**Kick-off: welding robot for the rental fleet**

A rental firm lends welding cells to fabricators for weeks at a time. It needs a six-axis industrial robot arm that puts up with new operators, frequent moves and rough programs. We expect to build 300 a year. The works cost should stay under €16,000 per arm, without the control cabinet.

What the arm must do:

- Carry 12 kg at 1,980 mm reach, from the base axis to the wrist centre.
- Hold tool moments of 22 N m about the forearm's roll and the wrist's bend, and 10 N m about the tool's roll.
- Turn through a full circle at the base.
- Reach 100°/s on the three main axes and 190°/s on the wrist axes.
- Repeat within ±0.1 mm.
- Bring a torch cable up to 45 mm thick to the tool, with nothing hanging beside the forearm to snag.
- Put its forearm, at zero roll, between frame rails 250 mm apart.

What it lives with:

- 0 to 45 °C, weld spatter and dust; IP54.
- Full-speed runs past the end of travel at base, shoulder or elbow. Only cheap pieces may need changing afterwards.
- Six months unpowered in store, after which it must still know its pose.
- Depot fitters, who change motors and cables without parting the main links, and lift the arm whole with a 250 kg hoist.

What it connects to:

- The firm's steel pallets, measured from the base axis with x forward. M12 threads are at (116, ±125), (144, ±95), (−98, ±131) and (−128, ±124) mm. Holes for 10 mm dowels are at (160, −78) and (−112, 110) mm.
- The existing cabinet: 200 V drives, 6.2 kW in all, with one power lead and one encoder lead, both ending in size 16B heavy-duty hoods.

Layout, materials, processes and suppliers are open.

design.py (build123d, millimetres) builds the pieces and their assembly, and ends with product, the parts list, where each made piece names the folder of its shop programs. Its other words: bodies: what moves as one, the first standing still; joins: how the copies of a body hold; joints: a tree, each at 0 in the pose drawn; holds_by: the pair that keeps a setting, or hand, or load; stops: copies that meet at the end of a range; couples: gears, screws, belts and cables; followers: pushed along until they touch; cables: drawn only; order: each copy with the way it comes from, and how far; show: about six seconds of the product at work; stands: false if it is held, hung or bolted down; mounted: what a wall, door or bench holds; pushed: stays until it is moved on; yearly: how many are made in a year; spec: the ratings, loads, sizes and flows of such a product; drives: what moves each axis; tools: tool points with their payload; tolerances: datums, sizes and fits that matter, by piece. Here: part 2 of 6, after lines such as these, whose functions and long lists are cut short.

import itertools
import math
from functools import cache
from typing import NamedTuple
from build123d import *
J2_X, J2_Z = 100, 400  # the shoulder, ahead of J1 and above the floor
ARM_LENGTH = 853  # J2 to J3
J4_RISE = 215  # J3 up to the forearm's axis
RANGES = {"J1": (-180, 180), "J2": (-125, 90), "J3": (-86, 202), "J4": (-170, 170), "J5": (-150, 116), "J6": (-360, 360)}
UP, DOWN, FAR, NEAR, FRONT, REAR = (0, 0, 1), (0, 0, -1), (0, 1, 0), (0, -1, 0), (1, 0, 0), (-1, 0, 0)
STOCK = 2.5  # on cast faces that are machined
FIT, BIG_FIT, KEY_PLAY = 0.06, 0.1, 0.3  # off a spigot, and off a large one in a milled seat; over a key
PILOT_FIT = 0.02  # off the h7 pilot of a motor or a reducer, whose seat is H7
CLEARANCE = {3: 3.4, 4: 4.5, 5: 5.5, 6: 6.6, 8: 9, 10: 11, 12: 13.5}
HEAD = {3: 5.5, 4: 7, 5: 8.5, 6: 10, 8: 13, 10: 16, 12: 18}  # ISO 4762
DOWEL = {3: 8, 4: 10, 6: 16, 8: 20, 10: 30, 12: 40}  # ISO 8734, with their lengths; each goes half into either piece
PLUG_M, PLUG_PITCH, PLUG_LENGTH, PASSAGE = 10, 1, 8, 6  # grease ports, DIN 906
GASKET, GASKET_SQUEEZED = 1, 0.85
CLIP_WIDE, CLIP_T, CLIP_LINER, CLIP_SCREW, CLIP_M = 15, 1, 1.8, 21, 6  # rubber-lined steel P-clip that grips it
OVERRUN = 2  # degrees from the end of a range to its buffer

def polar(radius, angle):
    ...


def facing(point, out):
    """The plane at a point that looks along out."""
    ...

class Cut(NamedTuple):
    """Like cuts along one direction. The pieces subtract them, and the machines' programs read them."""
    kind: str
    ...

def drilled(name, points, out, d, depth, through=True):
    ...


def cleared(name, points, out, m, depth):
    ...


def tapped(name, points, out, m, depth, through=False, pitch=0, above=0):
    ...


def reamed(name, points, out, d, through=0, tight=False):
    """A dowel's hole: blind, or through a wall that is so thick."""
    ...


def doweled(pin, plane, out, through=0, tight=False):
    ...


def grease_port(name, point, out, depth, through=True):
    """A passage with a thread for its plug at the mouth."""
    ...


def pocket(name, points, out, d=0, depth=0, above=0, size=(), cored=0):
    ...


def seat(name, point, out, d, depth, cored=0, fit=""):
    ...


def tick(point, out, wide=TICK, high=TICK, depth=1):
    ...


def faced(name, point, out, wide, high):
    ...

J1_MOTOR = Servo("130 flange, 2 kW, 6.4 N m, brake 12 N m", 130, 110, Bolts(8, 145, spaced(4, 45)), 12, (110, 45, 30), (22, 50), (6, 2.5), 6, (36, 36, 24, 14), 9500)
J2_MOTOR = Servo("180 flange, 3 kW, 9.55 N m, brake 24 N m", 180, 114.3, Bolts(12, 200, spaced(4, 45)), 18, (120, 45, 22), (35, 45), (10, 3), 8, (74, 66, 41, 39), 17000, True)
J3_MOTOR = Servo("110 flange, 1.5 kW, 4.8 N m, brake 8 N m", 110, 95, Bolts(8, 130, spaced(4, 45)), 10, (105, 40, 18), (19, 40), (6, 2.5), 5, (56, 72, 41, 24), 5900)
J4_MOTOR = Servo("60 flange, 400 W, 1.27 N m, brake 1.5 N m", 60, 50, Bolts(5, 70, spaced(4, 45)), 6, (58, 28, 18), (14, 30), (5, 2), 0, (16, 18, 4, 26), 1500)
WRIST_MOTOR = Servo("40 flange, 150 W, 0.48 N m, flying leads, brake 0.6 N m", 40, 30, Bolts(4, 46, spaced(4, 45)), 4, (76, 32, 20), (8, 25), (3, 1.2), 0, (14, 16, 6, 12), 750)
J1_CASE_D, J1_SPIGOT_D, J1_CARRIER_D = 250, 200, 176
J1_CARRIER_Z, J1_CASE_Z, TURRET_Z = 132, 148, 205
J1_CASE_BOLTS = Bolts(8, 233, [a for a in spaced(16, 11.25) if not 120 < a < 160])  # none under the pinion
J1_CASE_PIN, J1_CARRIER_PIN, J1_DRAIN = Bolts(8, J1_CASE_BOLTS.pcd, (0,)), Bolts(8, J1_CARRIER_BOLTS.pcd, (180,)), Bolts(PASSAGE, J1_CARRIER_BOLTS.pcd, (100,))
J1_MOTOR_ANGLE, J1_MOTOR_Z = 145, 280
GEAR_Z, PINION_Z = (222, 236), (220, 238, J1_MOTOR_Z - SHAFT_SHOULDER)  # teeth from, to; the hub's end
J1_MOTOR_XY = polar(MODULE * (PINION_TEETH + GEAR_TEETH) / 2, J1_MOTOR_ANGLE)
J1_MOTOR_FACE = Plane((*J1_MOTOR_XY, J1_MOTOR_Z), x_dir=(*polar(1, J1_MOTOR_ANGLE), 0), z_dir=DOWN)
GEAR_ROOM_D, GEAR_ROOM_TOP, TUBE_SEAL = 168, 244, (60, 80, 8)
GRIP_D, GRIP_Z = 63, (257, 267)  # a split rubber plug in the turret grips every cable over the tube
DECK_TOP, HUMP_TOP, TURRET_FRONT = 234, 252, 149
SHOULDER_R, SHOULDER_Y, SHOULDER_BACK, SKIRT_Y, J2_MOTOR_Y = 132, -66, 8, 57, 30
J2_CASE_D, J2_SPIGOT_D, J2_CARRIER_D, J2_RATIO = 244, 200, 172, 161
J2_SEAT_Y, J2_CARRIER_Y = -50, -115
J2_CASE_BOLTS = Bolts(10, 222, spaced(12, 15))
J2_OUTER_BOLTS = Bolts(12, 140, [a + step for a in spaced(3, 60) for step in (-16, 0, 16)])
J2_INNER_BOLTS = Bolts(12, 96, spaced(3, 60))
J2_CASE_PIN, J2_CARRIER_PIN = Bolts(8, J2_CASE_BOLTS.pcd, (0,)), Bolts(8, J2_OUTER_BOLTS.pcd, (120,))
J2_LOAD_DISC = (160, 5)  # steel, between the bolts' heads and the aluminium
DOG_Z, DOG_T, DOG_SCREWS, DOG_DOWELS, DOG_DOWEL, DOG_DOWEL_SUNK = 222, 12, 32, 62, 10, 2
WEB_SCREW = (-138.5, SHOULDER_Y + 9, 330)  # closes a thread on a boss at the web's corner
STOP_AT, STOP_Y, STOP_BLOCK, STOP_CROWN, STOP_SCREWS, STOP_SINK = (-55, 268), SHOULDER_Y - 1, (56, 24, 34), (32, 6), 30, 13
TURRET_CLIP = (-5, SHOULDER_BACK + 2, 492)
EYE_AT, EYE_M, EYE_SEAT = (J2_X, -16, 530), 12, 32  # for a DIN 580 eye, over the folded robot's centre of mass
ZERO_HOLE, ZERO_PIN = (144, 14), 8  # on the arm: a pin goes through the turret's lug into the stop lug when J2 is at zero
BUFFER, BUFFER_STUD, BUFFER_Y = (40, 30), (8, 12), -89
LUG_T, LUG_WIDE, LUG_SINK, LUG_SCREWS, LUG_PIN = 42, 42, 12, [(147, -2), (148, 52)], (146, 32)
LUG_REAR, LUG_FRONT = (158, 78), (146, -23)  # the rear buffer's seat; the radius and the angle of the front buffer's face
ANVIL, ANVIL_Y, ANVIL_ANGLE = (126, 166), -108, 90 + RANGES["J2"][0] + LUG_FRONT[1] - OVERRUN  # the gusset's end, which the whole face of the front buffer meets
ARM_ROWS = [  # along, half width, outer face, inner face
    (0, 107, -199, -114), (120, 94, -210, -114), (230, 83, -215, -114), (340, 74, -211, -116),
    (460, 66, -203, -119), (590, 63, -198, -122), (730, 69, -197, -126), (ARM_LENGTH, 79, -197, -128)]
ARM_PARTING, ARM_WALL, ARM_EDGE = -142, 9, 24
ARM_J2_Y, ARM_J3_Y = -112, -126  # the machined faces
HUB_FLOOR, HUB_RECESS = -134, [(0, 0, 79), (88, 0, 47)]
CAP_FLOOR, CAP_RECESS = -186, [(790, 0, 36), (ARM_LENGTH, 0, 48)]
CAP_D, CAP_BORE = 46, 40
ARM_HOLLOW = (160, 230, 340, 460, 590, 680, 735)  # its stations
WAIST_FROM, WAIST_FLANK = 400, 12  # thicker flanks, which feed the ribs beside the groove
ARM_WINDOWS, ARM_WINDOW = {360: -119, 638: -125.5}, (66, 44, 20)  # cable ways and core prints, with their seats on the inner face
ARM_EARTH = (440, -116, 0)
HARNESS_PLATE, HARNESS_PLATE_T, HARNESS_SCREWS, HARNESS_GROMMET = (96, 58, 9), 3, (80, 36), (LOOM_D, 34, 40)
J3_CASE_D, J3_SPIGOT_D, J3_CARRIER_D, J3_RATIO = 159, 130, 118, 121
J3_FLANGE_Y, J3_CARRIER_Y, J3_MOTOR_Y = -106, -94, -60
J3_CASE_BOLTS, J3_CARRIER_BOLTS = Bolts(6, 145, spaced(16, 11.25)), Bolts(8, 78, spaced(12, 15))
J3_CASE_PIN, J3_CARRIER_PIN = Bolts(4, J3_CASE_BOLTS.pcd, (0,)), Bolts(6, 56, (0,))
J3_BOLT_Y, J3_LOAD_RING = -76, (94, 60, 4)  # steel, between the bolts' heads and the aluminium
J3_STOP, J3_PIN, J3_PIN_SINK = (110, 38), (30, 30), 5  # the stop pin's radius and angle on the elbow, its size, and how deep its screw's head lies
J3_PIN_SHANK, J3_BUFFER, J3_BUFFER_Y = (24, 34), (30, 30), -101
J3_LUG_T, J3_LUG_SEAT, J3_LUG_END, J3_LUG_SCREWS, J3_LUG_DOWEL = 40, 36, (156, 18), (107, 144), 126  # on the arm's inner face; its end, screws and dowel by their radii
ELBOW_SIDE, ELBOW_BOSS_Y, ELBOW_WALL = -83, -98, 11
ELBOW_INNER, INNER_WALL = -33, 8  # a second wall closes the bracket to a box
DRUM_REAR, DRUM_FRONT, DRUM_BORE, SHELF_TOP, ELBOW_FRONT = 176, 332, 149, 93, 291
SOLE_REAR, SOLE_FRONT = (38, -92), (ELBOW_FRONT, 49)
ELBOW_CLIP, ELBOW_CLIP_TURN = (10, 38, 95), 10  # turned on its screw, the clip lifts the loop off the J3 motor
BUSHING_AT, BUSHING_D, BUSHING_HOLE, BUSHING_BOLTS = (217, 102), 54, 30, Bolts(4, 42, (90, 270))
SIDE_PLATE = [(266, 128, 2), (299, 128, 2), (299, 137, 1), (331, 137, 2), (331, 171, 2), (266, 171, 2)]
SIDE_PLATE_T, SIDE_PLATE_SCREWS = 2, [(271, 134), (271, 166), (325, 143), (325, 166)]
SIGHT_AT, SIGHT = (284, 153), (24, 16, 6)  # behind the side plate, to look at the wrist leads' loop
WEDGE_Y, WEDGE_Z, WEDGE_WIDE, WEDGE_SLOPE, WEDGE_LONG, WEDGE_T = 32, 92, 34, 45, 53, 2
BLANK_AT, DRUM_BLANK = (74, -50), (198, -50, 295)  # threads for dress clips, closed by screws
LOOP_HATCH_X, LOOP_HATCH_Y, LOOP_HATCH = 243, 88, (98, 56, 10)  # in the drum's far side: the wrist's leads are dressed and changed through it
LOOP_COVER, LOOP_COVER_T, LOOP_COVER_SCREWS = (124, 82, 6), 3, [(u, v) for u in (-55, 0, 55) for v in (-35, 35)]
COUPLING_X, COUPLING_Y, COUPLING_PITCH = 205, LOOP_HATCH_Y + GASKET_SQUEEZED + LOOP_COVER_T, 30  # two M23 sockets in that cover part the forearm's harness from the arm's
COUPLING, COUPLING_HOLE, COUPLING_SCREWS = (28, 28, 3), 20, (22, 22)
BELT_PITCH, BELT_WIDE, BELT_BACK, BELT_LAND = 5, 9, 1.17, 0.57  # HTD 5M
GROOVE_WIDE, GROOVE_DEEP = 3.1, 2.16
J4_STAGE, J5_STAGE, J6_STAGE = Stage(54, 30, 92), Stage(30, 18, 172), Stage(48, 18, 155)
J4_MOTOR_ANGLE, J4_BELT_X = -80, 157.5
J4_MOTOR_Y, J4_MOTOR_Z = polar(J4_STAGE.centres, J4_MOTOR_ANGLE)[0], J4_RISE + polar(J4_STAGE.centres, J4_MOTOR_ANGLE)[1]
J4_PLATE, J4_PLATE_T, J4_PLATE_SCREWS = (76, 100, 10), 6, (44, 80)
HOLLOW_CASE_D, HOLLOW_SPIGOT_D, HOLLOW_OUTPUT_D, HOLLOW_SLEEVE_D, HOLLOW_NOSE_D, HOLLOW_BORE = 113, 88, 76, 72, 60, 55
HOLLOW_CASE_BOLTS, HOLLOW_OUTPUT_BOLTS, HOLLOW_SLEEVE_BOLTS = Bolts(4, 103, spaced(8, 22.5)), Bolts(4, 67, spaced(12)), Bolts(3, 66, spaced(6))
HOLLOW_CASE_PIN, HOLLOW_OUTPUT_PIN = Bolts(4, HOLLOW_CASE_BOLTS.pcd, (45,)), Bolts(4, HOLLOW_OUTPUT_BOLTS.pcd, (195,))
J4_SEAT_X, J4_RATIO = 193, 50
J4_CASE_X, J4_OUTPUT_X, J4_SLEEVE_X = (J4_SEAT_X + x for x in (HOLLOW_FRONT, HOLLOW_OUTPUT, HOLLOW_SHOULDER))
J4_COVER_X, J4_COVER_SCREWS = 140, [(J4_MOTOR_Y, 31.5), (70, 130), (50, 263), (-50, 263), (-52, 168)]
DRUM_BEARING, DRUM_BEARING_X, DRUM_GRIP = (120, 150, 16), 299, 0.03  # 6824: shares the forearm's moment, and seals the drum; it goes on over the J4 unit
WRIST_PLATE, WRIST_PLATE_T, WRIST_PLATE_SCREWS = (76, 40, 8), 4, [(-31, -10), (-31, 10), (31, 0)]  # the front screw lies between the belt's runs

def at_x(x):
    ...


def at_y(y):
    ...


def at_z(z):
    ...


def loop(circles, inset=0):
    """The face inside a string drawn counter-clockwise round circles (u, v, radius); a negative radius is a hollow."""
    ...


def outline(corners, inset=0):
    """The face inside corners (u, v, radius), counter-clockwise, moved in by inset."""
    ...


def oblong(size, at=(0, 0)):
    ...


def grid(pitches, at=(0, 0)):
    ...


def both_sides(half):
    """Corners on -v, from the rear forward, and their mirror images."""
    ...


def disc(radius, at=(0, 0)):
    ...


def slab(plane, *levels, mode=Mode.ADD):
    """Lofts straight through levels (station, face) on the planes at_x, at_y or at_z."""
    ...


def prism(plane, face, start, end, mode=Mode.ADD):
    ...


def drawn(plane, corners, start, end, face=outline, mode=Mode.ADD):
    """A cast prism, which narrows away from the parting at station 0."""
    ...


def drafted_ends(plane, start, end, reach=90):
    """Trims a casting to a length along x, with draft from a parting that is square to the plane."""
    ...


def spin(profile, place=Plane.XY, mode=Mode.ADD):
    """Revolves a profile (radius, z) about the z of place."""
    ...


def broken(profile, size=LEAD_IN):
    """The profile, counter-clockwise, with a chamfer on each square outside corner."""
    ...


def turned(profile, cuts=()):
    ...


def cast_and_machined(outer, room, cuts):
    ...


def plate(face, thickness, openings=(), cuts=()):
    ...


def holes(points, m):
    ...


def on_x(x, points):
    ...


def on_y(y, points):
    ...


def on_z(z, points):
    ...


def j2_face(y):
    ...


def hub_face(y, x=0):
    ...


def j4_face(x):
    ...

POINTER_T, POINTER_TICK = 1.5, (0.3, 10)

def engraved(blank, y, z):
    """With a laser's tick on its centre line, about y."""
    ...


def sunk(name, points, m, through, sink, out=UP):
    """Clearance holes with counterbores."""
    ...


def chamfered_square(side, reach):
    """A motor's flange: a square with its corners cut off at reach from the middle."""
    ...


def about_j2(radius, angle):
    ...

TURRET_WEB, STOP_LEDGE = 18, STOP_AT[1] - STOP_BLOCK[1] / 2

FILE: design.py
@cache
def turret_outer():
    """Parted at y = 0."""
    deck = [(-136, 0, 100), *both_sides([(-134.5, -66, 15), (-70, -127, 15), (56, -127, 50), (TURRET_FRONT - 1, -48, 12)])]
    deck.insert(5, (TURRET_FRONT, 0, 100))
    web = [(-133, DECK_TOP - 4, 2), (60, DECK_TOP - 4, 2), (60, 500, 2), (6, 490, 2), (-133, 335, 14)]
    chin = [(42, DECK_TOP - 8, 2), (TURRET_FRONT - 3, DECK_TOP - 8, 2), (232, 336, 30), (228, 400, 2), (42, 330, 2)]
    skirt = [(TURRET_FRONT - 20, DECK_TOP - 8, 1), (TURRET_FRONT - 2, DECK_TOP - 8, 1), (237, 338, 12), (237, 444, 8), (221, 444, 2), (225, 342, 10)]
    inner, outer = (about_j2(radius, ANVIL_ANGLE) for radius in ANVIL)
    with BuildPart() as turret:
        slab(at_z, (TURRET_Z + 3, outline(deck)), (DECK_TOP - 3, outline(deck)), (DECK_TOP - 0.5, outline(deck, 2.5)), (DECK_TOP + 1.5, outline(deck, 45)))
        drawn(at_y, oblong((9.5, 24, 1), (TURRET_FRONT - 1, DOG_Z - 1)), -42, 42)
        prism(at_z, disc(J1_CASE_D / 2), TURRET_Z - STOCK, TURRET_Z + 3)
        spin([(0, DECK_TOP - 2), (116, DECK_TOP - 2), (114, HUMP_TOP - 4.5), (111, HUMP_TOP - 1.5), (46, HUMP_TOP + 1), (42, GRIP_Z[1]), (0, GRIP_Z[1])])
        # The J1 motor's pad and the pinion's boss
        prism(at_z, Pos(*J1_MOTOR_XY) * Rot(Z=J1_MOTOR_ANGLE) * outline(chamfered_square(J1_MOTOR.flange, 84)), J1_MOTOR_Z - 16, J1_MOTOR_Z + STOCK)
        spin([(0, TURRET_Z + 4), (40, TURRET_Z + 4), (42, DECK_TOP + 6), (60, J1_MOTOR_Z - 15), (0, J1_MOTOR_Z - 15)], Plane((*J1_MOTOR_XY, 0)))
        spin([(0, SHOULDER_Y), (SHOULDER_R - 3, SHOULDER_Y), (SHOULDER_R - 1, SHOULDER_Y + 2), (SHOULDER_R + 0.3, 0), (SHOULDER_R - 5, SHOULDER_BACK), (0, SHOULDER_BACK)], j2_face(0))
        drawn(at_y, web, SHOULDER_Y, SHOULDER_Y + TURRET_WEB)
        drawn(at_y, chin, SHOULDER_Y, SHOULDER_BACK - 6)
        drawn(at_y, skirt, -35, SKIRT_Y)
        drawn(at_y, oblong((30, 88, 2), (220, 398)), -34, SHOULDER_BACK - 2)
        drawn(at_y, [(J2_X + u, J2_Z + v, r) for u, v, r in chamfered_square(J2_MOTOR.flange + 1, 116.5)], SHOULDER_BACK - 1, J2_MOTOR_Y + STOCK)
        drawn(at_y, [(66, 520, 1), (118, 520, 1), (116, 551, 4), (70, 556, 4)], SHOULDER_Y + 1, SHOULDER_Y + 1 + TURRET_WEB)  # the zero pin's lug
        anvil = [(168, 249, 2), (*outer, 2), (*inner, 2), (149, 279, 2)]
        gusset = [(100, 213, 2), (*outer, 2), (*inner, 2), (96, 238, 2)]
        slab(at_y, (ANVIL_Y, outline(anvil, 0.8)), (BUFFER_Y, outline(gusset, 0.45)), (SHOULDER_Y + 1, outline(gusset)))
        drawn(at_y, oblong((14, 24, 2), (WEB_SCREW[0] + 0.5, WEB_SCREW[2] - 12)), SHOULDER_Y, SHOULDER_Y + TURRET_WEB)
        drawn(at_y, oblong((STOP_BLOCK[0] + 2, STOP_BLOCK[1] + 8, 3), (STOP_AT[0], STOP_AT[1] - 3)), STOP_Y - STOCK, SHOULDER_Y + 1)
        drawn(at_y, oblong((STOP_BLOCK[0] - 6, 28, 2), (STOP_AT[0], STOP_LEDGE + STOCK - 14)), STOP_Y - STOP_BLOCK[2] + 4, SHOULDER_Y + 1)  # the block stands on this ledge
        drawn(at_y, [(*TURRET_CLIP[::2], 8), (16, 478, 11)], -14, TURRET_CLIP[1] + STOCK, loop)  # the clip's lug
    return turret.part


@cache
def turret_room():
    with BuildPart() as room:
        spin([(0, TURRET_Z - 5), (GEAR_ROOM_D / 2 + 1, TURRET_Z - 5), (GEAR_ROOM_D / 2, GEAR_ROOM_TOP - 3), (GEAR_ROOM_D / 2 - 3, GEAR_ROOM_TOP), (GRIP_D / 2 - STOCK, GEAR_ROOM_TOP),
              (GRIP_D / 2 - STOCK, GRIP_Z[1] + 3), (0, GRIP_Z[1] + 3)])
        prism(at_z, disc(23, J1_MOTOR_XY), PINION_Z[0] - 3, J1_MOTOR_Z + 5)
        spin([(0, SHOULDER_Y - 2), (J2_CASE_D / 2 - 2, SHOULDER_Y - 2), (J2_CASE_D / 2 - 2, J2_SEAT_Y - STOCK), (97, J2_SEAT_Y - STOCK), (97, -20), (92, -10), (78, 8), (72, 12), (54, 12),
              (54, J2_MOTOR_Y + 5), (0, J2_MOTOR_Y + 5)], j2_face(0))
    return room.part


J1_PORT = (36, 64, HUMP_TOP)
TURRET_CLAMPS = [(-127, -28), (47, 119.5)]
STOP_FIXING = [(STOP_AT[0] + side * STOP_SCREWS / 2, STOP_Y, STOP_AT[1]) for side in (-1, 1)]
DOG_X = TURRET_FRONT + 1
DOG_FIXING, DOG_PINS = ([(DOG_X, side * pitch / 2, DOG_Z) for side in (-1, 1)] for pitch in (DOG_SCREWS, DOG_DOWELS))
DOG_PIN_DEEP = DOWEL[DOG_DOWEL] - DOG_T + DOG_DOWEL_SUNK
TURRET_CUTS = [
    pocket("foot face", [(0, 0, TURRET_Z)], DOWN, J1_CASE_D + 8, above=STOCK, cored=GEAR_ROOM_D),
    seat("J1 case seat", (0, 0, TURRET_Z), DOWN, J1_SPIGOT_D, 7, GEAR_ROOM_D, "H7"),
    seat("seal seat", (0, 0, GEAR_ROOM_TOP), DOWN, TUBE_SEAL[1], TUBE_SEAL[2], GRIP_D - 6),
    pocket("bore for the cable grip", [(0, 0, GEAR_ROOM_TOP + TUBE_SEAL[2])], DOWN, GRIP_D, GRIP_Z[1] - GEAR_ROOM_TOP - TUBE_SEAL[2] + 0.5, cored=GRIP_D - 6),
    doweled(J1_CASE_PIN, at_z(TURRET_Z), DOWN, tight=True),
    tapped("J1 case bolts", J1_CASE_BOLTS.at(TURRET_Z), DOWN, 8, 16),
    pocket("J1 motor face", [tuple(J1_MOTOR_FACE.origin)], UP, 172, above=STOCK),
    seat("J1 motor pilot", tuple(J1_MOTOR_FACE.origin), UP, J1_MOTOR.pilot, 4, 44, "H7"),
    pocket("pinion room", [tuple(J1_MOTOR_FACE.origin)], UP, 56, J1_MOTOR_Z - PINION_Z[0] + 3, cored=44),
    tapped("J1 motor screws", J1_MOTOR.bolts.on(J1_MOTOR_FACE), UP, 8, 16, True),
    Cut("spot", "eye seat", [EYE_AT], UP, EYE_SEAT, above=STOCK),
    tapped("lifting eye", [EYE_AT], UP, EYE_M, 22),
    pocket("J2 flange recess", [(J2_X, J2_SEAT_Y, J2_Z)], NEAR, J2_CASE_D + 2, above=17, cored=192),
    seat("J2 case seat", (J2_X, J2_SEAT_Y, J2_Z), NEAR, J2_SPIGOT_D, 20, 192, "H7"),
    tapped("J2 case bolts", J2_CASE_BOLTS.on(j2_face(J2_SEAT_Y)), NEAR, 10, 21),
    doweled(J2_CASE_PIN, j2_face(J2_SEAT_Y), NEAR, tight=True),
    pocket("stop block seat", [(STOP_AT[0], STOP_Y, STOP_AT[1] + 3)], NEAR, above=STOP_BLOCK[2] - 3, size=(STOP_BLOCK[0] + 18, STOP_BLOCK[1] + 6, 8.5), cored=-1),
    tapped("stop block screws", STOP_FIXING, NEAR, 8, 19, True),
    tapped("dress points", on_y(SHOULDER_Y, [(-116, 305), (-106, 298), (-96, 291)]), NEAR, 5, 10),
    reamed("zero pin", [(J2_X - ZERO_HOLE[1], SHOULDER_Y + 1, J2_Z + ZERO_HOLE[0])], NEAR, ZERO_PIN, TURRET_WEB),
    pocket("J2 motor face", [(J2_X, J2_MOTOR_Y, J2_Z)], FAR, 244, above=STOCK, cored=106),
    seat("J2 motor pilot", (J2_X, J2_MOTOR_Y, J2_Z), FAR, J2_MOTOR.pilot, 5, 106, "H7"),
    tapped("J2 motor screws", J2_MOTOR.bolts.on(j2_face(J2_MOTOR_Y)), FAR, 12, 21),
    pocket("clip seat", [TURRET_CLIP], FAR, 24, above=STOCK),
    tapped("clip screw", [TURRET_CLIP], FAR, CLIP_M, 12),
    tapped("bracket holes", on_y(-127, [(-48, 222), (36, 222)]), NEAR, 6, 10),
    pocket("dog pad", [(DOG_X, 0, DOG_Z - 5)], FRONT, above=2 * STOCK, size=(100, 36, 8.5)),
    tapped("dog screws", DOG_FIXING, FRONT, 8, 20),
    reamed("dog dowels", DOG_PINS, FRONT, DOG_DOWEL, tight=True)._replace(depth=DOG_PIN_DEEP + 1.5),
    tapped("J1 grease port", [J1_PORT], UP, PLUG_M, HUMP_TOP - GEAR_ROOM_TOP, True, PLUG_PITCH, 0.5),
    drilled("clamping holes", on_z(TURRET_Z + 3, TURRET_CLAMPS), DOWN, 6.6, DECK_TOP - TURRET_Z - 2)]
J2_OUTLET_WAY = (-math.cos(math.radians(30)), 0, math.sin(math.radians(30)))  # between two case bolts
J1_OUTLET, J2_OUTLET = (-136, 0, 221), tuple(Vector(J2_X, -24, J2_Z) + Vector(J2_OUTLET_WAY) * (SHOULDER_R - 0.2))
TURRET_JIG = [*grease_port("J1 grease vent", J1_OUTLET, REAR, 52), *grease_port("J2 grease outlet", J2_OUTLET, J2_OUTLET_WAY, 36), tapped("dress point", [WEB_SCREW], UP, 6, 10)]


def make_turret():
    return cast_and_machined(turret_outer(), turret_room(), TURRET_CUTS + TURRET_JIG)


DOG_TIP = -54
DOG_FACE = outline([(-9, DOG_TIP, 3), (9, DOG_TIP, 3), (20, -10, 6), (41, -10, 4), (41, 12, 4), (-41, 12, 4), (-41, -10, 4), (-20, -10, 6)])
DOG_CUTS = [*sunk("screws", [(y, 0, DOG_T) for _, y, _ in DOG_FIXING], 8, DOG_T, 4), reamed("dowels", [(y, 0, DOG_T) for _, y, _ in DOG_PINS], UP, DOG_DOWEL, DOG_T)]
STOP_SIDE = [(STOP_BLOCK[0] / 2, -STOP_BLOCK[1] / 2, 3), (STOP_BLOCK[0] / 2, STOP_BLOCK[1] / 2 - 2, 3), (STOP_CROWN[0] / 2, STOP_BLOCK[1] / 2 + STOP_CROWN[1], 3)]
STOP_FACE = outline(STOP_SIDE + [(-u, v, r) for u, v, r in STOP_SIDE[::-1]])
STOP_CUTS = sunk("screws", [(side * STOP_SCREWS / 2, 0, STOP_BLOCK[2]) for side in (-1, 1)], 8, STOP_BLOCK[2], STOP_SINK)

# A lug lies on XY as the arm's x and z, with its seat on top.
BUFFER_SEATS = [(Vector(LUG_REAR), Vector(0, 1)), (Vector(polar(*LUG_FRONT)) + Vector(polar(BUFFER[1], LUG_FRONT[1] + 90)), Vector(polar(1, LUG_FRONT[1] - 90)))]  # each with its way out
LUG = [(*tuple(middle + out.cross(Vector(UP)) * side * LUG_WIDE / 2)[:2], 3) for middle, out in BUFFER_SEATS for side in (1, -1)]
LUG_CUTS = [*sunk("screws", on_z(0, LUG_SCREWS), 10, LUG_T, LUG_SINK, DOWN), reamed("dowel", on_z(LUG_T, [LUG_PIN]), UP, 12), reamed("zero pin", on_z(0, [ZERO_HOLE]), DOWN, ZERO_PIN)]
LUG_JIG = [tapped("buffer", [(middle.X, middle.Y, ARM_J2_Y + LUG_T - BUFFER_Y)], tuple(out), BUFFER_STUD[0], BUFFER_STUD[1] + 2) for middle, out in BUFFER_SEATS]

# J3's pin runs squarely into a buffer at either end of its turn. At full speed and load, 100 J, that gives 16 mm at up to 20 kN.
J3_STOP_AT, J3_LUG_ANGLE = polar(*J3_STOP), J3_STOP[1] + 90 + sum(RANGES["J3"]) / 2
J3_LUG_GAP = 180 - (RANGES["J3"][1] - RANGES["J3"][0]) / 2 - OVERRUN  # from the lug's middle to the pin as it touches
J3_BUFFER_SEATS = [(Vector(polar(J3_STOP[0], angle)) - Vector(polar(J3_PIN[0] / 2 + J3_BUFFER[1], angle + 90 * side)), Vector(polar(1, angle + 90 * side)))
                   for side, angle in ((-1, J3_LUG_ANGLE - J3_LUG_GAP), (1, J3_LUG_ANGLE + J3_LUG_GAP))]


def on_j3_lug(radius, aside=0):
    return tuple(Vector(radius, aside).rotate(Axis.Z, J3_LUG_ANGLE))[:2]


J3_SEAT_CORNERS = [(*tuple(middle + out.cross(Vector(UP)) * side * J3_LUG_SEAT / 2)[:2], 3) for middle, out in J3_BUFFER_SEATS for side in (1, -1)]
J3_END_CORNERS = [(*on_j3_lug(J3_LUG_END[0], side * J3_LUG_END[1]), 6) for side in (-1, 1)]
J3_LUG_CORNERS = [*J3_SEAT_CORNERS[:2], *J3_END_CORNERS, *J3_SEAT_CORNERS[2:], (*on_j3_lug(J3_LUG_SCREWS[0] - 16), 12)]
J3_LUG_PIN, J3_LUG_FIXING = on_j3_lug(J3_LUG_DOWEL), [on_j3_lug(radius) for radius in J3_LUG_SCREWS]
J3_LUG_CUTS = [*sunk("screws", on_z(0, J3_LUG_FIXING), 10, J3_LUG_T, LUG_SINK, DOWN), reamed("dowel", on_z(J3_LUG_T, [J3_LUG_PIN]), UP, 12)]
J3_BUFFER_STUD = 8
J3_LUG_JIG = [tapped("buffer", [(middle.X, middle.Y, ARM_J3_Y + J3_LUG_T - J3_BUFFER_Y)], tuple(out), BUFFER_STUD[0], J3_BUFFER_STUD + 1) for middle, out in J3_BUFFER_SEATS]
J3_PIN_PROFILE = broken([(CLEARANCE[8] / 2, -J3_PIN_SHANK[1]), ((J3_PIN_SHANK[0] - PILOT_FIT) / 2, -J3_PIN_SHANK[1]), ((J3_PIN_SHANK[0] - PILOT_FIT) / 2, 0), (J3_PIN[0] / 2, 0), (J3_PIN[0] / 2, J3_PIN[1]),
                         (HEAD[8] / 2 + 1, J3_PIN[1]), (HEAD[8] / 2 + 1, J3_PIN[1] - J3_PIN_SINK), (CLEARANCE[8] / 2, J3_PIN[1] - J3_PIN_SINK)])

def make_stop_dog():
    return engraved(plate(DOG_FACE, DOG_T, cuts=DOG_CUTS), DOG_TIP + POINTER_TICK[1] / 2, DOG_T)


def make_stop_block():
    return plate(STOP_FACE, STOP_BLOCK[2], cuts=STOP_CUTS)


def make_stop_lug():
    return plate(outline(LUG), LUG_T, cuts=LUG_CUTS + LUG_JIG)


def make_j3_stop_lug():
    return plate(outline(J3_LUG_CORNERS), J3_LUG_T, cuts=J3_LUG_CUTS + J3_LUG_JIG)


def make_j3_stop_pin():
    """Its shank bears the blow in the elbow; the screw only holds it in."""
    return turned(J3_PIN_PROFILE)


# ================================================================================================ lower arm
def arm_row(x, column):
    """A column of ARM_ROWS at x, on a smooth curve through the rows."""
    x = min(max(x, 0), ARM_LENGTH)
    k = max(i for i, row in enumerate(ARM_ROWS[:-1]) if row[0] <= x)
    ends = [(ARM_ROWS[max(i - 1, 0)], ARM_ROWS[min(i + 1, len(ARM_ROWS) - 1)]) for i in (k, k + 1)]
    p, q = ((b[column] - a[column]) / (b[0] - a[0]) for a, b in ends)
    a, b = ARM_ROWS[k], ARM_ROWS[k + 1]
    step = b[0] - a[0]
    t = (x - a[0]) / step
    return (1 + 2 * t) * (1 - t) ** 2 * a[column] + t * (1 - t) ** 2 * step * p + t * t * (3 - 2 * t) * b[column] + t * t * (t - 1) * step * q


def arm_face(x, column=2):
    """The y of the outer (2) or inner (3) face; the outer one falls away over the shoulder."""
    return arm_row(x, column) - (0.07 * x if x < 0 and column == 2 else 0)


def arm_contour(inset, column, share):
    """A ring round the arm, inset from its widest line, share of the way from the parting to a face."""
    low, high = ARM_ROWS[0][1] - inset, ARM_ROWS[-1][1] - inset
    half = [polar(low, a) for a in range(180, 89, -15)] + [(x, arm_row(x, 1) - inset) for x in (35, 80, *range(140, 741, 60), 790, 825)]
    half += [(ARM_LENGTH + u, v) for u, v in (polar(high, a) for a in range(90, -1, -15))]
    ring = half + [(x, -z) for x, z in half[-2:0:-1]]
    lift = lambda x: ARM_PARTING + share * (arm_face(x, column) - ARM_PARTING) if abs(share) <= 1 else share
    return Wire([Edge.make_spline([Vector(x, lift(x), z) for x, z in ring], periodic=True)])


def arm_side(column, beyond):
    """What lies beyond the outer or the inner face."""
    line = [Vector(x, arm_face(x, column), -130) for x in range(-130, 961, 30)]
    a, b = line[0], line[-1]
    corners = [b, Vector(b.X, beyond, -130), Vector(a.X, beyond, -130), a]
    return Face(Wire([Edge.make_spline(line), *(Edge.make_line(p, q) for p, q in zip(corners, corners[1:]))]))


def about_j3(points):
    return [(ARM_LENGTH + point[0], *point[1:]) for point in points]


ARM_POCKET = oblong((24, 56, 9), (767, 0))  # a step down in the upper recess
BRACKET_HOLES, UPPER_CLIP_X, LOWER_CLIP_X = grid((64, 62), (232, 0)), 731, 166


@cache
def arm_recess():
    """The keyhole in which the shoulder's bolts lie."""
    with BuildPart() as recess:
        slab(at_y, (HUB_FLOOR - STOCK, loop(HUB_RECESS)), (-220, loop(HUB_RECESS, -2.5)))
    return recess.part


@cache
def arm_outer():
    flank = [(0, 0), (1, 0.3), (4, 0.55), (11, 0.78), (ARM_EDGE, 1), (ARM_EDGE + 26, -236)]
    groove = lambda x, deep, half: Face(Wire.make_polygon([(x, arm_face(x) + rise, z) for z, rise in ((-half + 7, deep), (half - 7, deep), (half + 3, deep - 11), (-half - 3, deep - 11))]))
    with BuildPart() as arm:
        add(Solid.make_loft([arm_contour(inset, 2, share) for inset, share in flank]))
        add(Solid.make_loft([arm_contour(0, 3, 0), arm_contour(2.5, 3, -100)], ruled=True))
        extrude(arm_side(2, -260), amount=260, dir=UP, mode=Mode.SUBTRACT)
        extrude(arm_side(3, -80), amount=260, dir=UP, mode=Mode.SUBTRACT)
        spin([(0, ARM_J2_Y - 5), (101, ARM_J2_Y - 5), (100, ARM_J2_Y + STOCK), (0, ARM_J2_Y + STOCK)], hub_face(0))
        spin([(0, ARM_J3_Y - 5), (77.6, ARM_J3_Y - 5), (77.3, ARM_J3_Y + STOCK), (0, ARM_J3_Y + STOCK)], hub_face(0, ARM_LENGTH))
        for corners, y in ((LUG, ARM_J2_Y), (about_j3(J3_LUG_CORNERS), ARM_J3_Y)):  # the lugs' pads
            slab(at_y, (y - 5, outline(corners, -2)), (y + STOCK, outline(corners, -1.5)))
        slab(at_y, (ARM_EARTH[1] - 8, disc(8, ARM_EARTH[::2])), (ARM_EARTH[1] + STOCK, disc(7, ARM_EARTH[::2])))
        add(arm_recess(), mode=Mode.SUBTRACT)
        slab(at_y, (CAP_FLOOR, loop(CAP_RECESS, 2)), (-205, loop(CAP_RECESS, -3)), mode=Mode.SUBTRACT)
        loft([groove(x, deep, half) for x, deep, half in ((280, -1, 26), (340, 5, 29), (460, 7, 28), (590, 7, 27), (770, 7, 28))], mode=Mode.SUBTRACT)
        slab(at_y, (-170, outline(ARM_POCKET, 1)), (-205, outline(ARM_POCKET, -0.5)), mode=Mode.SUBTRACT)
    return arm.part


@cache
def arm_room():
    def hollow(x):
        half, outer, inner = arm_row(x, 1) - (WAIST_FLANK if x > WAIST_FROM else ARM_WALL + 1), arm_face(x) + ARM_WALL + 6 * (x > 300), arm_face(x, 3) - ARM_WALL - 2
        return outline([(outer, -half, 30), (inner, -half, 8), (inner, half, 8), (outer, half, 30)])
    with BuildPart() as room:
        slab(at_x, *((x, hollow(x)) for x in ARM_HOLLOW))
        for x in ARM_WINDOWS:
            prism(at_y, outline(oblong(ARM_WINDOW, (x, 0))), -145, -105)
        for x, z in (*BRACKET_HOLES, (UPPER_CLIP_X, 0)):  # bosses keep these threads blind
            slab(at_y, (arm_face(x), disc(10, (x, z))), (arm_face(x) + 18 + 7 * (x > 300), disc(7, (x, z))), mode=Mode.SUBTRACT)
        lug_boss = [(*point, 12) for point in about_j3(J3_LUG_FIXING)]
        slab(at_y, (ARM_J3_Y, loop(lug_boss, -2)), (ARM_J3_Y - 30, loop(lug_boss)), mode=Mode.SUBTRACT)
    return room.part


@cache
def arm_pocket():
    """The room for the J3 reducer's gears."""
    return turned([(0, ARM_J3_Y + 5), (0, -174), (52, -174), (60, -166), (62, ARM_J3_Y + 5)]).moved(Location(hub_face(0, ARM_LENGTH)))


J2_PLUG_AT, J3_PLUG_AT = (62, HUB_FLOOR, 0), (ARM_LENGTH - 46, CAP_FLOOR, 0)
HARNESS_FIXING = [point for x, y in ARM_WINDOWS.items() for point in on_y(y, grid(HARNESS_SCREWS, (x, 0)))]
EAR_FIXING = [(x, y, side * z) for x, y, z in ((50, -180, 89), (785, -178, 63)) for side in (-1, 1)]
ARM_CUTS = [
    pocket("shoulder face", [(0, ARM_J2_Y, 0)], FAR, 208, above=STOCK),
    seat("J2 carrier seat", (0, ARM_J2_Y, 0), FAR, J2_CARRIER_D, ARM_J2_Y - J2_CARRIER_Y, fit="H7"),
    doweled(J2_CARRIER_PIN, hub_face(J2_CARRIER_Y), FAR, tight=True),
    cleared("carrier bolts", J2_OUTER_BOLTS.on(hub_face(J2_CARRIER_Y)) + J2_INNER_BOLTS.on(hub_face(J2_CARRIER_Y)), FAR, 12, J2_CARRIER_Y - HUB_FLOOR),
    pocket("elbow face", [(ARM_LENGTH, ARM_J3_Y, 0)], FAR, 162, above=STOCK, cored=120),
    seat("J3 case seat", (ARM_LENGTH, ARM_J3_Y, 0), FAR, J3_SPIGOT_D, 16, 120, "H7"),
    doweled(J3_CASE_PIN, hub_face(ARM_J3_Y, ARM_LENGTH), FAR, tight=True),
    tick((ARM_LENGTH, ARM_J3_Y, 79), FAR, high=10, depth=4),
    tapped("J3 case bolts", J3_CASE_BOLTS.on(hub_face(ARM_J3_Y, ARM_LENGTH)), FAR, 6, 17),
    pocket("lug pad", [(153, ARM_J2_Y, 20)], FAR, above=STOCK, size=(66, 130, 11)),
    tapped("lug screws", on_y(ARM_J2_Y, LUG_SCREWS), FAR, 10, 22),
    reamed("lug dowel", on_y(ARM_J2_Y, [LUG_PIN]), FAR, 12, tight=True),
    pocket("J3 lug pad", on_y(ARM_J3_Y, about_j3([J3_LUG_PIN])), FAR, above=STOCK, size=(82, 96, 11)),
    tapped("J3 lug screws", on_y(ARM_J3_Y, about_j3(J3_LUG_FIXING)), FAR, 10, 22),
    reamed("J3 lug dowel", on_y(ARM_J3_Y, about_j3([J3_LUG_PIN])), FAR, 12, tight=True),
    pocket("bare face for the earth", [ARM_EARTH], FAR, 16, above=STOCK),
    tapped("earth screw", [ARM_EARTH], FAR, 5, 9),
    pocket("harness plate seats", [(x, y, 0) for x, y in ARM_WINDOWS.items()], FAR, above=4, size=(HARNESS_PLATE[0] + 2, HARNESS_PLATE[1] + 2, 10)),
    tapped("harness plate screws", HARNESS_FIXING, FAR, 4, 11, True),
    pocket("bolt floor", [(0, HUB_FLOOR, 0)], NEAR, J2_LOAD_DISC[0] + 1, above=90, cored=-1),
    tapped("J2 grease port", [J2_PLUG_AT], NEAR, PLUG_M, J2_CARRIER_Y - HUB_FLOOR, True, PLUG_PITCH),
    seat("cap bore", (ARM_LENGTH, CAP_FLOOR, 0), NEAR, CAP_BORE, 13, fit="H7"),
    pocket("ear spot faces", EAR_FIXING, NEAR, 14, above=26),
    tapped("ear holes", EAR_FIXING, NEAR, 6, 10),
    tapped("bracket holes", [(x, arm_face(x), z) for x, z in BRACKET_HOLES], NEAR, 5, 10, above=1),
    tapped("upper clip hole", [(UPPER_CLIP_X, arm_face(UPPER_CLIP_X) + 7, 0)], NEAR, 6, 10, above=1)]
ARM_JIG = [tapped("lower clip hole, which also drains the hollow", [(LOWER_CLIP_X, arm_face(LOWER_CLIP_X), 0)], NEAR, 6, 11, True, above=1),
           tapped("J3 grease port", [J3_PLUG_AT], NEAR, PLUG_M, 12, True, PLUG_PITCH)]
ARM_CLAMP = drilled("clamping hole", [(LOWER_CLIP_X, ARM_J2_Y + STOCK, 0)], FAR, 5, 17)  # in line with the clip hole, under the lug


def make_lower_arm():
    return cast_and_machined(arm_outer(), [arm_room(), arm_pocket()], [*ARM_CUTS, *ARM_JIG, ARM_CLAMP])


HARNESS_OPENINGS = holes(grid(HARNESS_SCREWS)[2:], 4)


@cache
def harness_plate_face():
    """One of two halves, which close round the grommet of a harness that has its plugs on."""
    with BuildSketch() as half:
        add(outline(oblong(HARNESS_PLATE)))
        Circle(HARNESS_GROMMET[1] / 2, mode=Mode.SUBTRACT)
        split(bisect_by=at_y(FIT), keep=Keep.BOTTOM)
    return half.face()


def make_harness_plate():
    return plate(harness_plate_face(), HARNESS_PLATE_T, HARNESS_OPENINGS)


J2_DISC_OPENINGS = [*holes([point[:2] for bolts in (J2_OUTER_BOLTS, J2_INNER_BOLTS) for point in bolts.at(0)], 12), disc(PLUG_M / 2 + 1, J2_PLUG_AT[::2])]
J3_RING_OPENINGS = [disc(J3_LOAD_RING[1] / 2), *holes([point[:2] for point in J3_CARRIER_BOLTS.at(0)], 8)]


def make_j2_load_disc():
    return plate(disc(J2_LOAD_DISC[0] / 2), J2_LOAD_DISC[1], J2_DISC_OPENINGS)


def make_j3_load_ring():
    return plate(disc(J3_LOAD_RING[0] / 2), J3_LOAD_RING[2], J3_RING_OPENINGS)


CAP_SPIGOT = CAP_BORE + 0.07
CAP_PROFILE = broken([(0, CAP_FLOOR - 3), (CAP_D / 2, CAP_FLOOR - 3), (CAP_D / 2, CAP_FLOOR), (CAP_SPIGOT / 2, CAP_FLOOR), (CAP_SPIGOT / 2, CAP_FLOOR + 9), (0, CAP_FLOOR + 9)])


def make_hub_cap():
    return turned(CAP_PROFILE)


# ================================================================================================ elbow
SOLE_RISE = (SOLE_FRONT[1] - SOLE_REAR[1]) / (SOLE_FRONT[0] - SOLE_REAR[0])


def sole_z(x):
    return SOLE_REAR[1] + (x - SOLE_REAR[0]) * SOLE_RISE


BRACKET = [(-28, -66, 6), (*SOLE_REAR, 25), (*SOLE_FRONT, 8), (ELBOW_FRONT, 164, 6), (198, 164, 6), (209, 124, 20), (140, SHELF_TOP, 80), (-28, SHELF_TOP, 6)]
SOLE_RELIEFS, SOLE_RELIEF_Y = {160: 46, 255: 52}, (-74, -58)  # along the bracket, with their lengths
DRUM_CORE = DRUM_BORE - 2 * STOCK
ELBOW_HUB_R, J4_PAD_EDGE, J4_WINDOW = 80, -31, (70, 68, 6)
ELBOW_CHAMBERS = [[(74, -60, 6), (DRUM_REAR + 1, -3, 6), (DRUM_REAR + 1, 96, 6), (140, 83, 40), (112, 83, 6), (112, 48, 20), (88, 20, 40), (88, -18, 60)],
                  [(DRUM_REAR + 12, 3, 6), (ELBOW_FRONT - 10, 55, 6), (ELBOW_FRONT - 10, 132, 6), (221, 132, 6), (212, 113, 20), (DRUM_REAR + 12, 102, 6)]]
ELBOW_WINDOWS = [oblong((44, 60, 16), (141, 32)), oblong((56, 40, 16), (232, 92))]  # in the inner wall: core prints, and the way from the bushing
COUPLINGS = [(COUPLING_X - LOOP_HATCH_X, side * COUPLING_PITCH / 2) for side in (1, -1)]  # on their cover, whose y points down: power, encoders


def sole_frame(x):
    """On the sole at x, with its own x along the sole."""
    return Pos(x, sole_z(x)) * Rot(Z=math.degrees(math.atan(SOLE_RISE)))


@cache
def elbow_drum():
    half = [(45, 134.2, 40), (-ELBOW_SIDE, 178, 50), (-ELBOW_SIDE, 250, 45), (52, 296, 30)]
    with BuildPart() as drum:
        prism(at_x, outline([(0, 133.2, 10), *half, (0, 297.1, 10), *((-y, z, r) for y, z, r in half[::-1])]), DRUM_REAR - 6, DRUM_FRONT + 6)
        drawn(at_y, [(207, 135, 2), (345, 135, 2), (345, 205, 2), (186, 205, 2), (200, 157, 20)], ELBOW_SIDE, ELBOW_INNER + 3)  # the side runs down flat to the side plate
        drafted_ends(at_z, DRUM_REAR - STOCK, DRUM_FRONT + STOCK)
    return drum.part


@cache
def elbow_outer():
    """Parted at y = 0."""
    sole = lambda x: outline([(x, sole_z(x), 1), (*SOLE_FRONT, 8), (ELBOW_FRONT, 140, 1), (ELBOW_FRONT - 8, 140, 1), (ELBOW_FRONT - 8, SOLE_FRONT[1] + 6, 3), (x, sole_z(x) + 10, 1)])
    boss = lambda centre, *profile: spin([(0, profile[0][1]), *profile, (0, profile[-1][1])], facing((centre[0], 0, centre[1]), FAR))
    with BuildPart() as elbow:
        slab(at_y, (ELBOW_SIDE, outline(BRACKET, 5)), (ELBOW_SIDE + 2, outline(BRACKET, 2.2)), (ELBOW_SIDE + 6, outline(BRACKET, 0.9)), (ELBOW_INNER, outline(BRACKET)))
        for circles in ([(52, 17, 2), (166, 84, 2), (52, 84, 2)], [(283, 95, 2), (278, 120, 3)]):  # the crease, and the slit under the side plate
            slab(at_y, (ELBOW_SIDE - 1, loop(circles, -0.3)), (ELBOW_SIDE + 2.5, loop(circles)), mode=Mode.SUBTRACT)
        for x, long in SOLE_RELIEFS.items():
            prism(at_y, sole_frame(x) * outline(oblong((long, 8, 2))), *SOLE_RELIEF_Y, Mode.SUBTRACT)
        prism(at_y, disc(ELBOW_HUB_R - 3.5) + outline(oblong((72, 90, 3), (0, -60))), J3_MOTOR_Y + STOCK, 0, Mode.SUBTRACT)  # room for the motor and its plug
        prism(at_y, sole(75), ELBOW_INNER, -25)
        slab(at_y, (-25, sole(200)), (0, sole(262)), (WEDGE_Y + 15, sole(274)))
        add(elbow_drum())
        boss((0, 0), (74, ELBOW_BOSS_Y - STOCK), (76, ELBOW_SIDE - 6), (ELBOW_HUB_R, ELBOW_SIDE + 3), (ELBOW_HUB_R + 0.4, J3_MOTOR_Y - 1), (75, J3_MOTOR_Y - 1), (74, J3_MOTOR_Y + STOCK))
        prism(at_z, outline([(-28, ELBOW_INNER, 1), (90, ELBOW_INNER, 1), (38, -22, 20), (30, 36, 6), (-28, 36, 6)]), SHELF_TOP - 9, SHELF_TOP)
        for x, low, high, ends in ((-10, SHELF_TOP - 3, SHELF_TOP + 4, (-67, 33)), (194, 282, 302, (-42, 54))):  # pads for the user's equipment
            drawn(at_y, [(x - 13, low, 1), (x + 13, low, 1), (x + 12, high, 3), (x - 12, high, 3)], *ends)
        # The clip's boss, the J4 motor's wall, the post that ties it to the box, and the hatch's pad
        prism(at_y, disc(7.5, ELBOW_CLIP[::2]), 20, ELBOW_CLIP[1] + STOCK)
        prism(at_x, outline([(ELBOW_INNER - 2, -10, 1), (-24, -8, 8), (68, 18, 14), (80, 125, 20), (80, 178, 1), (ELBOW_INNER - 2, 178, 1)]), DRUM_REAR + 1, DRUM_REAR + 12)
        prism(at_x, outline([(J4_PAD_EDGE, 21, 8), (66, 21, 12), (79, 125, 20), (79, 176, 1), (J4_PAD_EDGE, 176, 1)]), DRUM_REAR - STOCK, DRUM_REAR + 1)
        drawn(at_y, oblong((36, 66, 4), (DRUM_REAR + 19, 123)), -58, ELBOW_INNER)
        drawn(at_y, oblong((LOOP_COVER[0] + 4, LOOP_COVER[1] + 4, 8), (LOOP_HATCH_X, J4_RISE)), 70, LOOP_HATCH_Y + STOCK)
        drawn(at_y, oblong((14, 16, 2), (DRUM_BLANK[0], DRUM_BLANK[2] - 8)), DRUM_BLANK[1] - 7, DRUM_BLANK[1] + 10)
        boss(BUSHING_AT, (BUSHING_D / 2 + 2, ELBOW_SIDE - 1), (BUSHING_D / 2 + 5, ELBOW_SIDE + 4), (BUSHING_D / 2 + 6, ELBOW_INNER))
        boss(J3_STOP_AT, (J3_PIN[0] / 2 + 1, ELBOW_SIDE - 1 - STOCK), (J3_PIN[0] / 2 + 3, ELBOW_SIDE + 4))
        slab(at_y, (ELBOW_SIDE - 1.5, outline(SIDE_PLATE)), (ELBOW_INNER, outline(SIDE_PLATE, -1)))
        drawn(at_y, oblong((16, 22, 4), (DRUM_FRONT - 5.7, J4_RISE)), ELBOW_SIDE - 1.5, ELBOW_SIDE + 2)  # zero mark
    return elbow.part


@cache
def drum_room():
    rear, bore = HOLLOW_SPIGOT_D / 2 - STOCK, DRUM_CORE / 2
    with BuildPart() as room:
        spin([(0, DRUM_REAR - 6), (rear, DRUM_REAR - 6), (rear, J4_SEAT_X + STOCK), (bore - 3, J4_SEAT_X + STOCK), (bore, J4_SEAT_X + 6), (bore, DRUM_FRONT + 6), (0, DRUM_FRONT + 6)], j4_face(0))
    return room.part


@cache
def elbow_room():
    with BuildPart() as room:
        spin([(0, ELBOW_BOSS_Y - 5), (19, ELBOW_BOSS_Y - 5), (19.5, J3_BOLT_Y + STOCK), (44, J3_BOLT_Y + STOCK), (44.5, J3_MOTOR_Y + 5), (0, J3_MOTOR_Y + 5)], hub_face(0))
        for chamber, window in zip(ELBOW_CHAMBERS, ELBOW_WINDOWS):
            drawn(at_y, chamber, ELBOW_SIDE + ELBOW_WALL, ELBOW_INNER - INNER_WALL)
            drawn(at_y, window, ELBOW_INNER - INNER_WALL - 1, ELBOW_INNER + 1)
        prism(at_x, outline(oblong(J4_WINDOW, (J4_MOTOR_Y + 1, J4_MOTOR_Z))), DRUM_REAR - 5, DRUM_REAR + 14)
        prism(at_x, outline(oblong((20, 22, 6), (WEDGE_Y, WEDGE_Z + 22))), ELBOW_FRONT - 10, ELBOW_FRONT + 2)  # behind the wedge cover
    return room.part


BUSHING_FACE = facing((BUSHING_AT[0], ELBOW_SIDE - 1, BUSHING_AT[1]), FAR)
J3_STOP_FACE = facing((J3_STOP_AT[0], ELBOW_SIDE - 1, J3_STOP_AT[1]), NEAR)
SIDE_SEAT_Y = ELBOW_SIDE + GASKET_SQUEEZED
WEDGE_FIXING = [(ELBOW_FRONT, WEDGE_Y + side * 7, WEDGE_Z - 8) for side in (-1, 1)]
J4_PLATE_FIXING = on_x(DRUM_REAR, grid(J4_PLATE_SCREWS, (J4_MOTOR_Y, J4_MOTOR_Z)))
COUPLING_FIXING = [point for at in COUPLINGS for point in grid(COUPLING_SCREWS, at)]
LOOP_HATCH_FACE = facing((LOOP_HATCH_X, LOOP_HATCH_Y, J4_RISE), FAR)
J3_OUTLET = (-ELBOW_HUB_R - 0.2, J3_BOLT_Y + 6, 0)  # beyond the reducer from its inlet
ELBOW_CUTS = [
    pocket("reducer face", [(0, ELBOW_BOSS_Y, 0)], NEAR, 156, above=STOCK, cored=36),
    seat("J3 carrier seat", (0, ELBOW_BOSS_Y, 0), NEAR, J3_CARRIER_D, J3_CARRIER_Y - ELBOW_BOSS_Y, 36, "H7"),
    cleared("carrier bolts", J3_CARRIER_BOLTS.on(hub_face(J3_CARRIER_Y)), NEAR, 8, J3_BOLT_Y - J3_CARRIER_Y),
    doweled(J3_CARRIER_PIN, hub_face(J3_CARRIER_Y), NEAR, tight=True),
    tick((-77, ELBOW_BOSS_Y, 0), NEAR, wide=10, depth=4),
    seat("bushing hole", tuple(BUSHING_FACE.origin), NEAR, BUSHING_HOLE, ELBOW_WALL + 2),
    tapped("bushing screws", BUSHING_BOLTS.on(BUSHING_FACE), NEAR, 4, 8),
    pocket("side plate seat", [(299, SIDE_SEAT_Y, 149.5)], NEAR, above=STOCK, size=(72, 47, 3.5)),
    pocket("sight hole", on_y(SIDE_SEAT_Y, [SIGHT_AT]), NEAR, depth=62, size=SIGHT),
    tapped("side plate screws", on_y(SIDE_SEAT_Y, SIDE_PLATE_SCREWS), NEAR, 3, 7),
    pocket("stop seat", [tuple(J3_STOP_FACE.origin)], NEAR, J3_PIN[0] + 8, above=STOCK),
    seat("stop pin's bore", tuple(J3_STOP_FACE.origin), NEAR, J3_PIN_SHANK[0], J3_PIN_SHANK[1] + 0.5, fit="H7"),
    tapped("stop screw", [tuple(J3_STOP_FACE.offset(-J3_PIN_SHANK[1] - 0.5).origin)], NEAR, 8, ELBOW_INNER - J3_STOP_FACE.origin.Y - J3_PIN_SHANK[1] - 0.5, True),
    tapped("dress point", on_y(ELBOW_SIDE, [BLANK_AT]), NEAR, 5, 8),
    tick((DRUM_FRONT - 5, ELBOW_SIDE - 1.5, J4_RISE), NEAR, wide=16),
    pocket("J3 motor face", [(0, J3_MOTOR_Y, 0)], FAR, 152, above=STOCK, cored=86),
    seat("J3 motor pilot", (0, J3_MOTOR_Y, 0), FAR, J3_MOTOR.pilot, J3_MOTOR_Y - J3_BOLT_Y, 36, "H7"),
    tapped("J3 motor screws", J3_MOTOR.bolts.on(hub_face(J3_MOTOR_Y)), FAR, 8, 16),
    pocket("clip seat", [ELBOW_CLIP], FAR, 16, above=STOCK),
    tapped("clip screw", [ELBOW_CLIP], FAR, CLIP_M, 12),
    faced("hatch face", tuple(LOOP_HATCH_FACE.origin), FAR, LOOP_COVER[0] + 8, LOOP_COVER[1] + 8),
    pocket("hatch", [tuple(LOOP_HATCH_FACE.origin)], FAR, depth=24, size=LOOP_HATCH),
    tapped("hatch screws", [tuple(LOOP_HATCH_FACE.from_local_coords(point)) for point in LOOP_COVER_SCREWS], FAR, 4, 9),
    *grease_port("J3 grease outlet", J3_OUTLET, REAR, 33),
    pocket("J4 motor face", [(DRUM_REAR - 11, J4_PAD_EDGE, 76)], FAR, above=112, size=(22, 136, 10.5), cored=-1),
    pocket("rear face", [(DRUM_REAR, 0, J4_RISE - 2)], REAR, above=2 * STOCK, size=(186, 180, 11)),
    cleared("J4 case screws", HOLLOW_CASE_BOLTS.on(j4_face(DRUM_REAR)), REAR, 4, J4_SEAT_X - DRUM_REAR),
    doweled(HOLLOW_CASE_PIN, j4_face(DRUM_REAR), REAR, J4_SEAT_X - DRUM_REAR),
    faced("front face", (DRUM_FRONT, 0, J4_RISE), FRONT, 176, 170),
    pocket("room for the leads' loops", [(DRUM_FRONT, 0, J4_RISE)], FRONT, DRUM_BORE, DRUM_FRONT - J4_SEAT_X - 3 * STOCK, cored=DRUM_CORE),
    pocket("J4 case face", [(J4_SEAT_X, 0, J4_RISE)], FRONT, DRUM_BORE, above=3 * STOCK, cored=HOLLOW_SPIGOT_D - 6),
    seat("J4 case seat", (J4_SEAT_X, 0, J4_RISE), FRONT, HOLLOW_SPIGOT_D, J4_SEAT_X - DRUM_REAR + 0.5, HOLLOW_SPIGOT_D - 1, "H7"),
    seat("bearing seat", (DRUM_FRONT, 0, J4_RISE), FRONT, DRUM_BEARING[1], DRUM_FRONT - DRUM_BEARING_X + 1, DRUM_BORE, "H7")]
ELBOW_JIG = [
    tapped("motor plate screws", J4_PLATE_FIXING, REAR, 5, 8),
    tapped("cover screws", on_x(DRUM_REAR, J4_COVER_SCREWS), REAR, 4, 8),
    tapped("wedge screws", WEDGE_FIXING, FRONT, 4, 8, True),
    tapped("dress point", [DRUM_BLANK], UP, 5, 8),
    drilled("drain", [(DRUM_BEARING_X + DRUM_BEARING[2] + 4, 0, 133.2)], DOWN, 4, 8)]  # in front of the sealed bearing


def make_elbow():
    return cast_and_machined(elbow_outer(), [elbow_room(), drum_room()], ELBOW_CUTS + ELBOW_JIG)


BUSHING_PROFILE = broken([(11, -11), (BUSHING_D / 2, -11), (BUSHING_D / 2, 0), (BUSHING_HOLE / 2 - 0.1, 0), (BUSHING_HOLE / 2 - 0.1, ELBOW_WALL + 1), (9, ELBOW_WALL + 1), (9, -9)], 1)
BUSHING_CUTS = sunk("screws", BUSHING_BOLTS.at(-11), 4, 11, 5, DOWN)
SIDE_PLATE_OPENINGS = holes(SIDE_PLATE_SCREWS, 3)
SIDE_GASKET_OPENINGS = [*SIDE_PLATE_OPENINGS, outline(oblong(SIGHT, SIGHT_AT))]


def make_cable_bushing():
    return turned(BUSHING_PROFILE, BUSHING_CUTS)


def make_side_plate():
    return plate(outline(SIDE_PLATE), SIDE_PLATE_T, SIDE_PLATE_OPENINGS)


def make_side_gasket():
    return plate(outline(SIDE_PLATE), GASKET, SIDE_GASKET_OPENINGS)


LOOP_COVER_FACE = outline(oblong(LOOP_COVER))
LOOP_COVER_OPENINGS = [*holes(LOOP_COVER_SCREWS, 4), *(disc(COUPLING_HOLE / 2, at) for at in COUPLINGS)]
LOOP_COVER_CUTS = [tapped("socket screws", on_z(LOOP_COVER_T, COUPLING_FIXING), UP, 3, LOOP_COVER_T, True)]

LOOP_GASKET_OPENINGS = [*holes(LOOP_COVER_SCREWS, 4), outline(oblong((LOOP_HATCH[0] + 6, LOOP_HATCH[1] + 2, 2)))]


def make_loop_cover():
    return plate(LOOP_COVER_FACE, LOOP_COVER_T, LOOP_COVER_OPENINGS, LOOP_COVER_CUTS)


def make_loop_gasket():
    return plate(LOOP_COVER_FACE, GASKET, LOOP_GASKET_OPENINGS)


WEDGE_TAB, WEDGE_BEND = 14, 2  # the tab's length; the inside radius
WEDGE_CHEEK = [(4, 0), (WEDGE_LONG - 3, 0), (WEDGE_LONG / 2 + 0.5, WEDGE_LONG / 2 - 3.5)]  # along the web, and up from the bend


def make_wedge_cover():
    """A web on XY, outside down, with a cheek bent up at each side and a tab bent down at its foot."""
    half, outer = WEDGE_WIDE / 2 - WEDGE_T - WEDGE_BEND, WEDGE_T + WEDGE_BEND
    with BuildPart() as wedge:
        prism(at_z, Face(Wire.make_polygon([(0, -half), (WEDGE_LONG, -half), (WEDGE_LONG, half), (0, half)])), 0, WEDGE_T)
        start, end = WEDGE_CHEEK[0][0], WEDGE_CHEEK[1][0]
        revolve(Face(Wire.make_polygon([(start, half, 0), (end, half, 0), (end, half, WEDGE_T), (start, half, WEDGE_T)])), Axis((0, half, outer), FRONT), 90)
        prism(at_y, Face(Wire.make_polygon([(x, z + outer) for x, z in WEDGE_CHEEK])), half + WEDGE_BEND, half + outer)
        mirror(about=Plane.XZ)
        root = Face(Wire.make_polygon([(0, -half, 0), (0, half, 0), (0, half, WEDGE_T), (0, -half, WEDGE_T)]))
        hinge = Axis((0, 0, -WEDGE_BEND), NEAR)
        revolve(root, hinge, WEDGE_SLOPE)
        tab = plate(Face(Wire.make_polygon([(-WEDGE_TAB, -half), (0, -half), (0, half), (-WEDGE_TAB, half)])), WEDGE_T, holes([(-8, y - WEDGE_Y) for _, y, _ in WEDGE_FIXING], 4))
        add(tab.rotate(hinge, WEDGE_SLOPE))
    return wedge.part


def slot(at, angle, m):
    """A slot that lets a motor slide 3 to tighten its belt."""
    return loop([(at[0] + u, at[1] + v, CLEARANCE[m] / 2) for u, v in (polar(-1.5, angle), polar(1.5, angle))])


J4_PLATE_OPENINGS = [disc(J4_MOTOR.pilot / 2 + 0.15), *(slot(point, 90, 5) for point in grid(J4_PLATE_SCREWS))]
J4_PLATE_CUTS = [tapped("motor screws", J4_MOTOR.bolts.at(J4_PLATE_T), UP, 5, J4_PLATE_T, True)]
WRIST_PLATE_OPENINGS = [disc(WRIST_MOTOR.pilot / 2 + 0.15), *(slot((-x, z), 0, 4) for x, z in WRIST_PLATE_SCREWS)]
WRIST_PLATE_CUTS = [tapped("motor screws", WRIST_MOTOR.bolts.at(WRIST_PLATE_T), UP, 4, WRIST_PLATE_T, True)]


def make_j4_motor_plate():
    return plate(outline(oblong(J4_PLATE)), J4_PLATE_T, J4_PLATE_OPENINGS, J4_PLATE_CUTS)


def make_wrist_motor_plate():
    return plate(outline(oblong(WRIST_PLATE)), WRIST_PLATE_T, WRIST_PLATE_OPENINGS, WRIST_PLATE_CUTS)


def tip_radius(teeth):
    return teeth * BELT_PITCH / math.tau - BELT_LAND


def grooves(teeth, start, end):
    """HTD 5M grooves, the first on +x."""
    with BuildSketch(at_z(start), mode=Mode.PRIVATE) as gaps:
        with PolarLocations(tip_radius(teeth) - GROOVE_DEEP + GROOVE_WIDE, teeth):
            SlotOverall(2 * GROOVE_WIDE, GROOVE_WIDE)
    extrude(gaps.sketch, amount=end - start, mode=Mode.SUBTRACT)


J4_WHEEL_X, J4_WHEEL_WEB, J4_WHEEL_HUB, J4_WHEEL_R = (J4_BELT_X - 5.5, J4_SLEEVE_X), J4_SLEEVE_X - 8.5, 79.5, tip_radius(J4_STAGE.wheel)
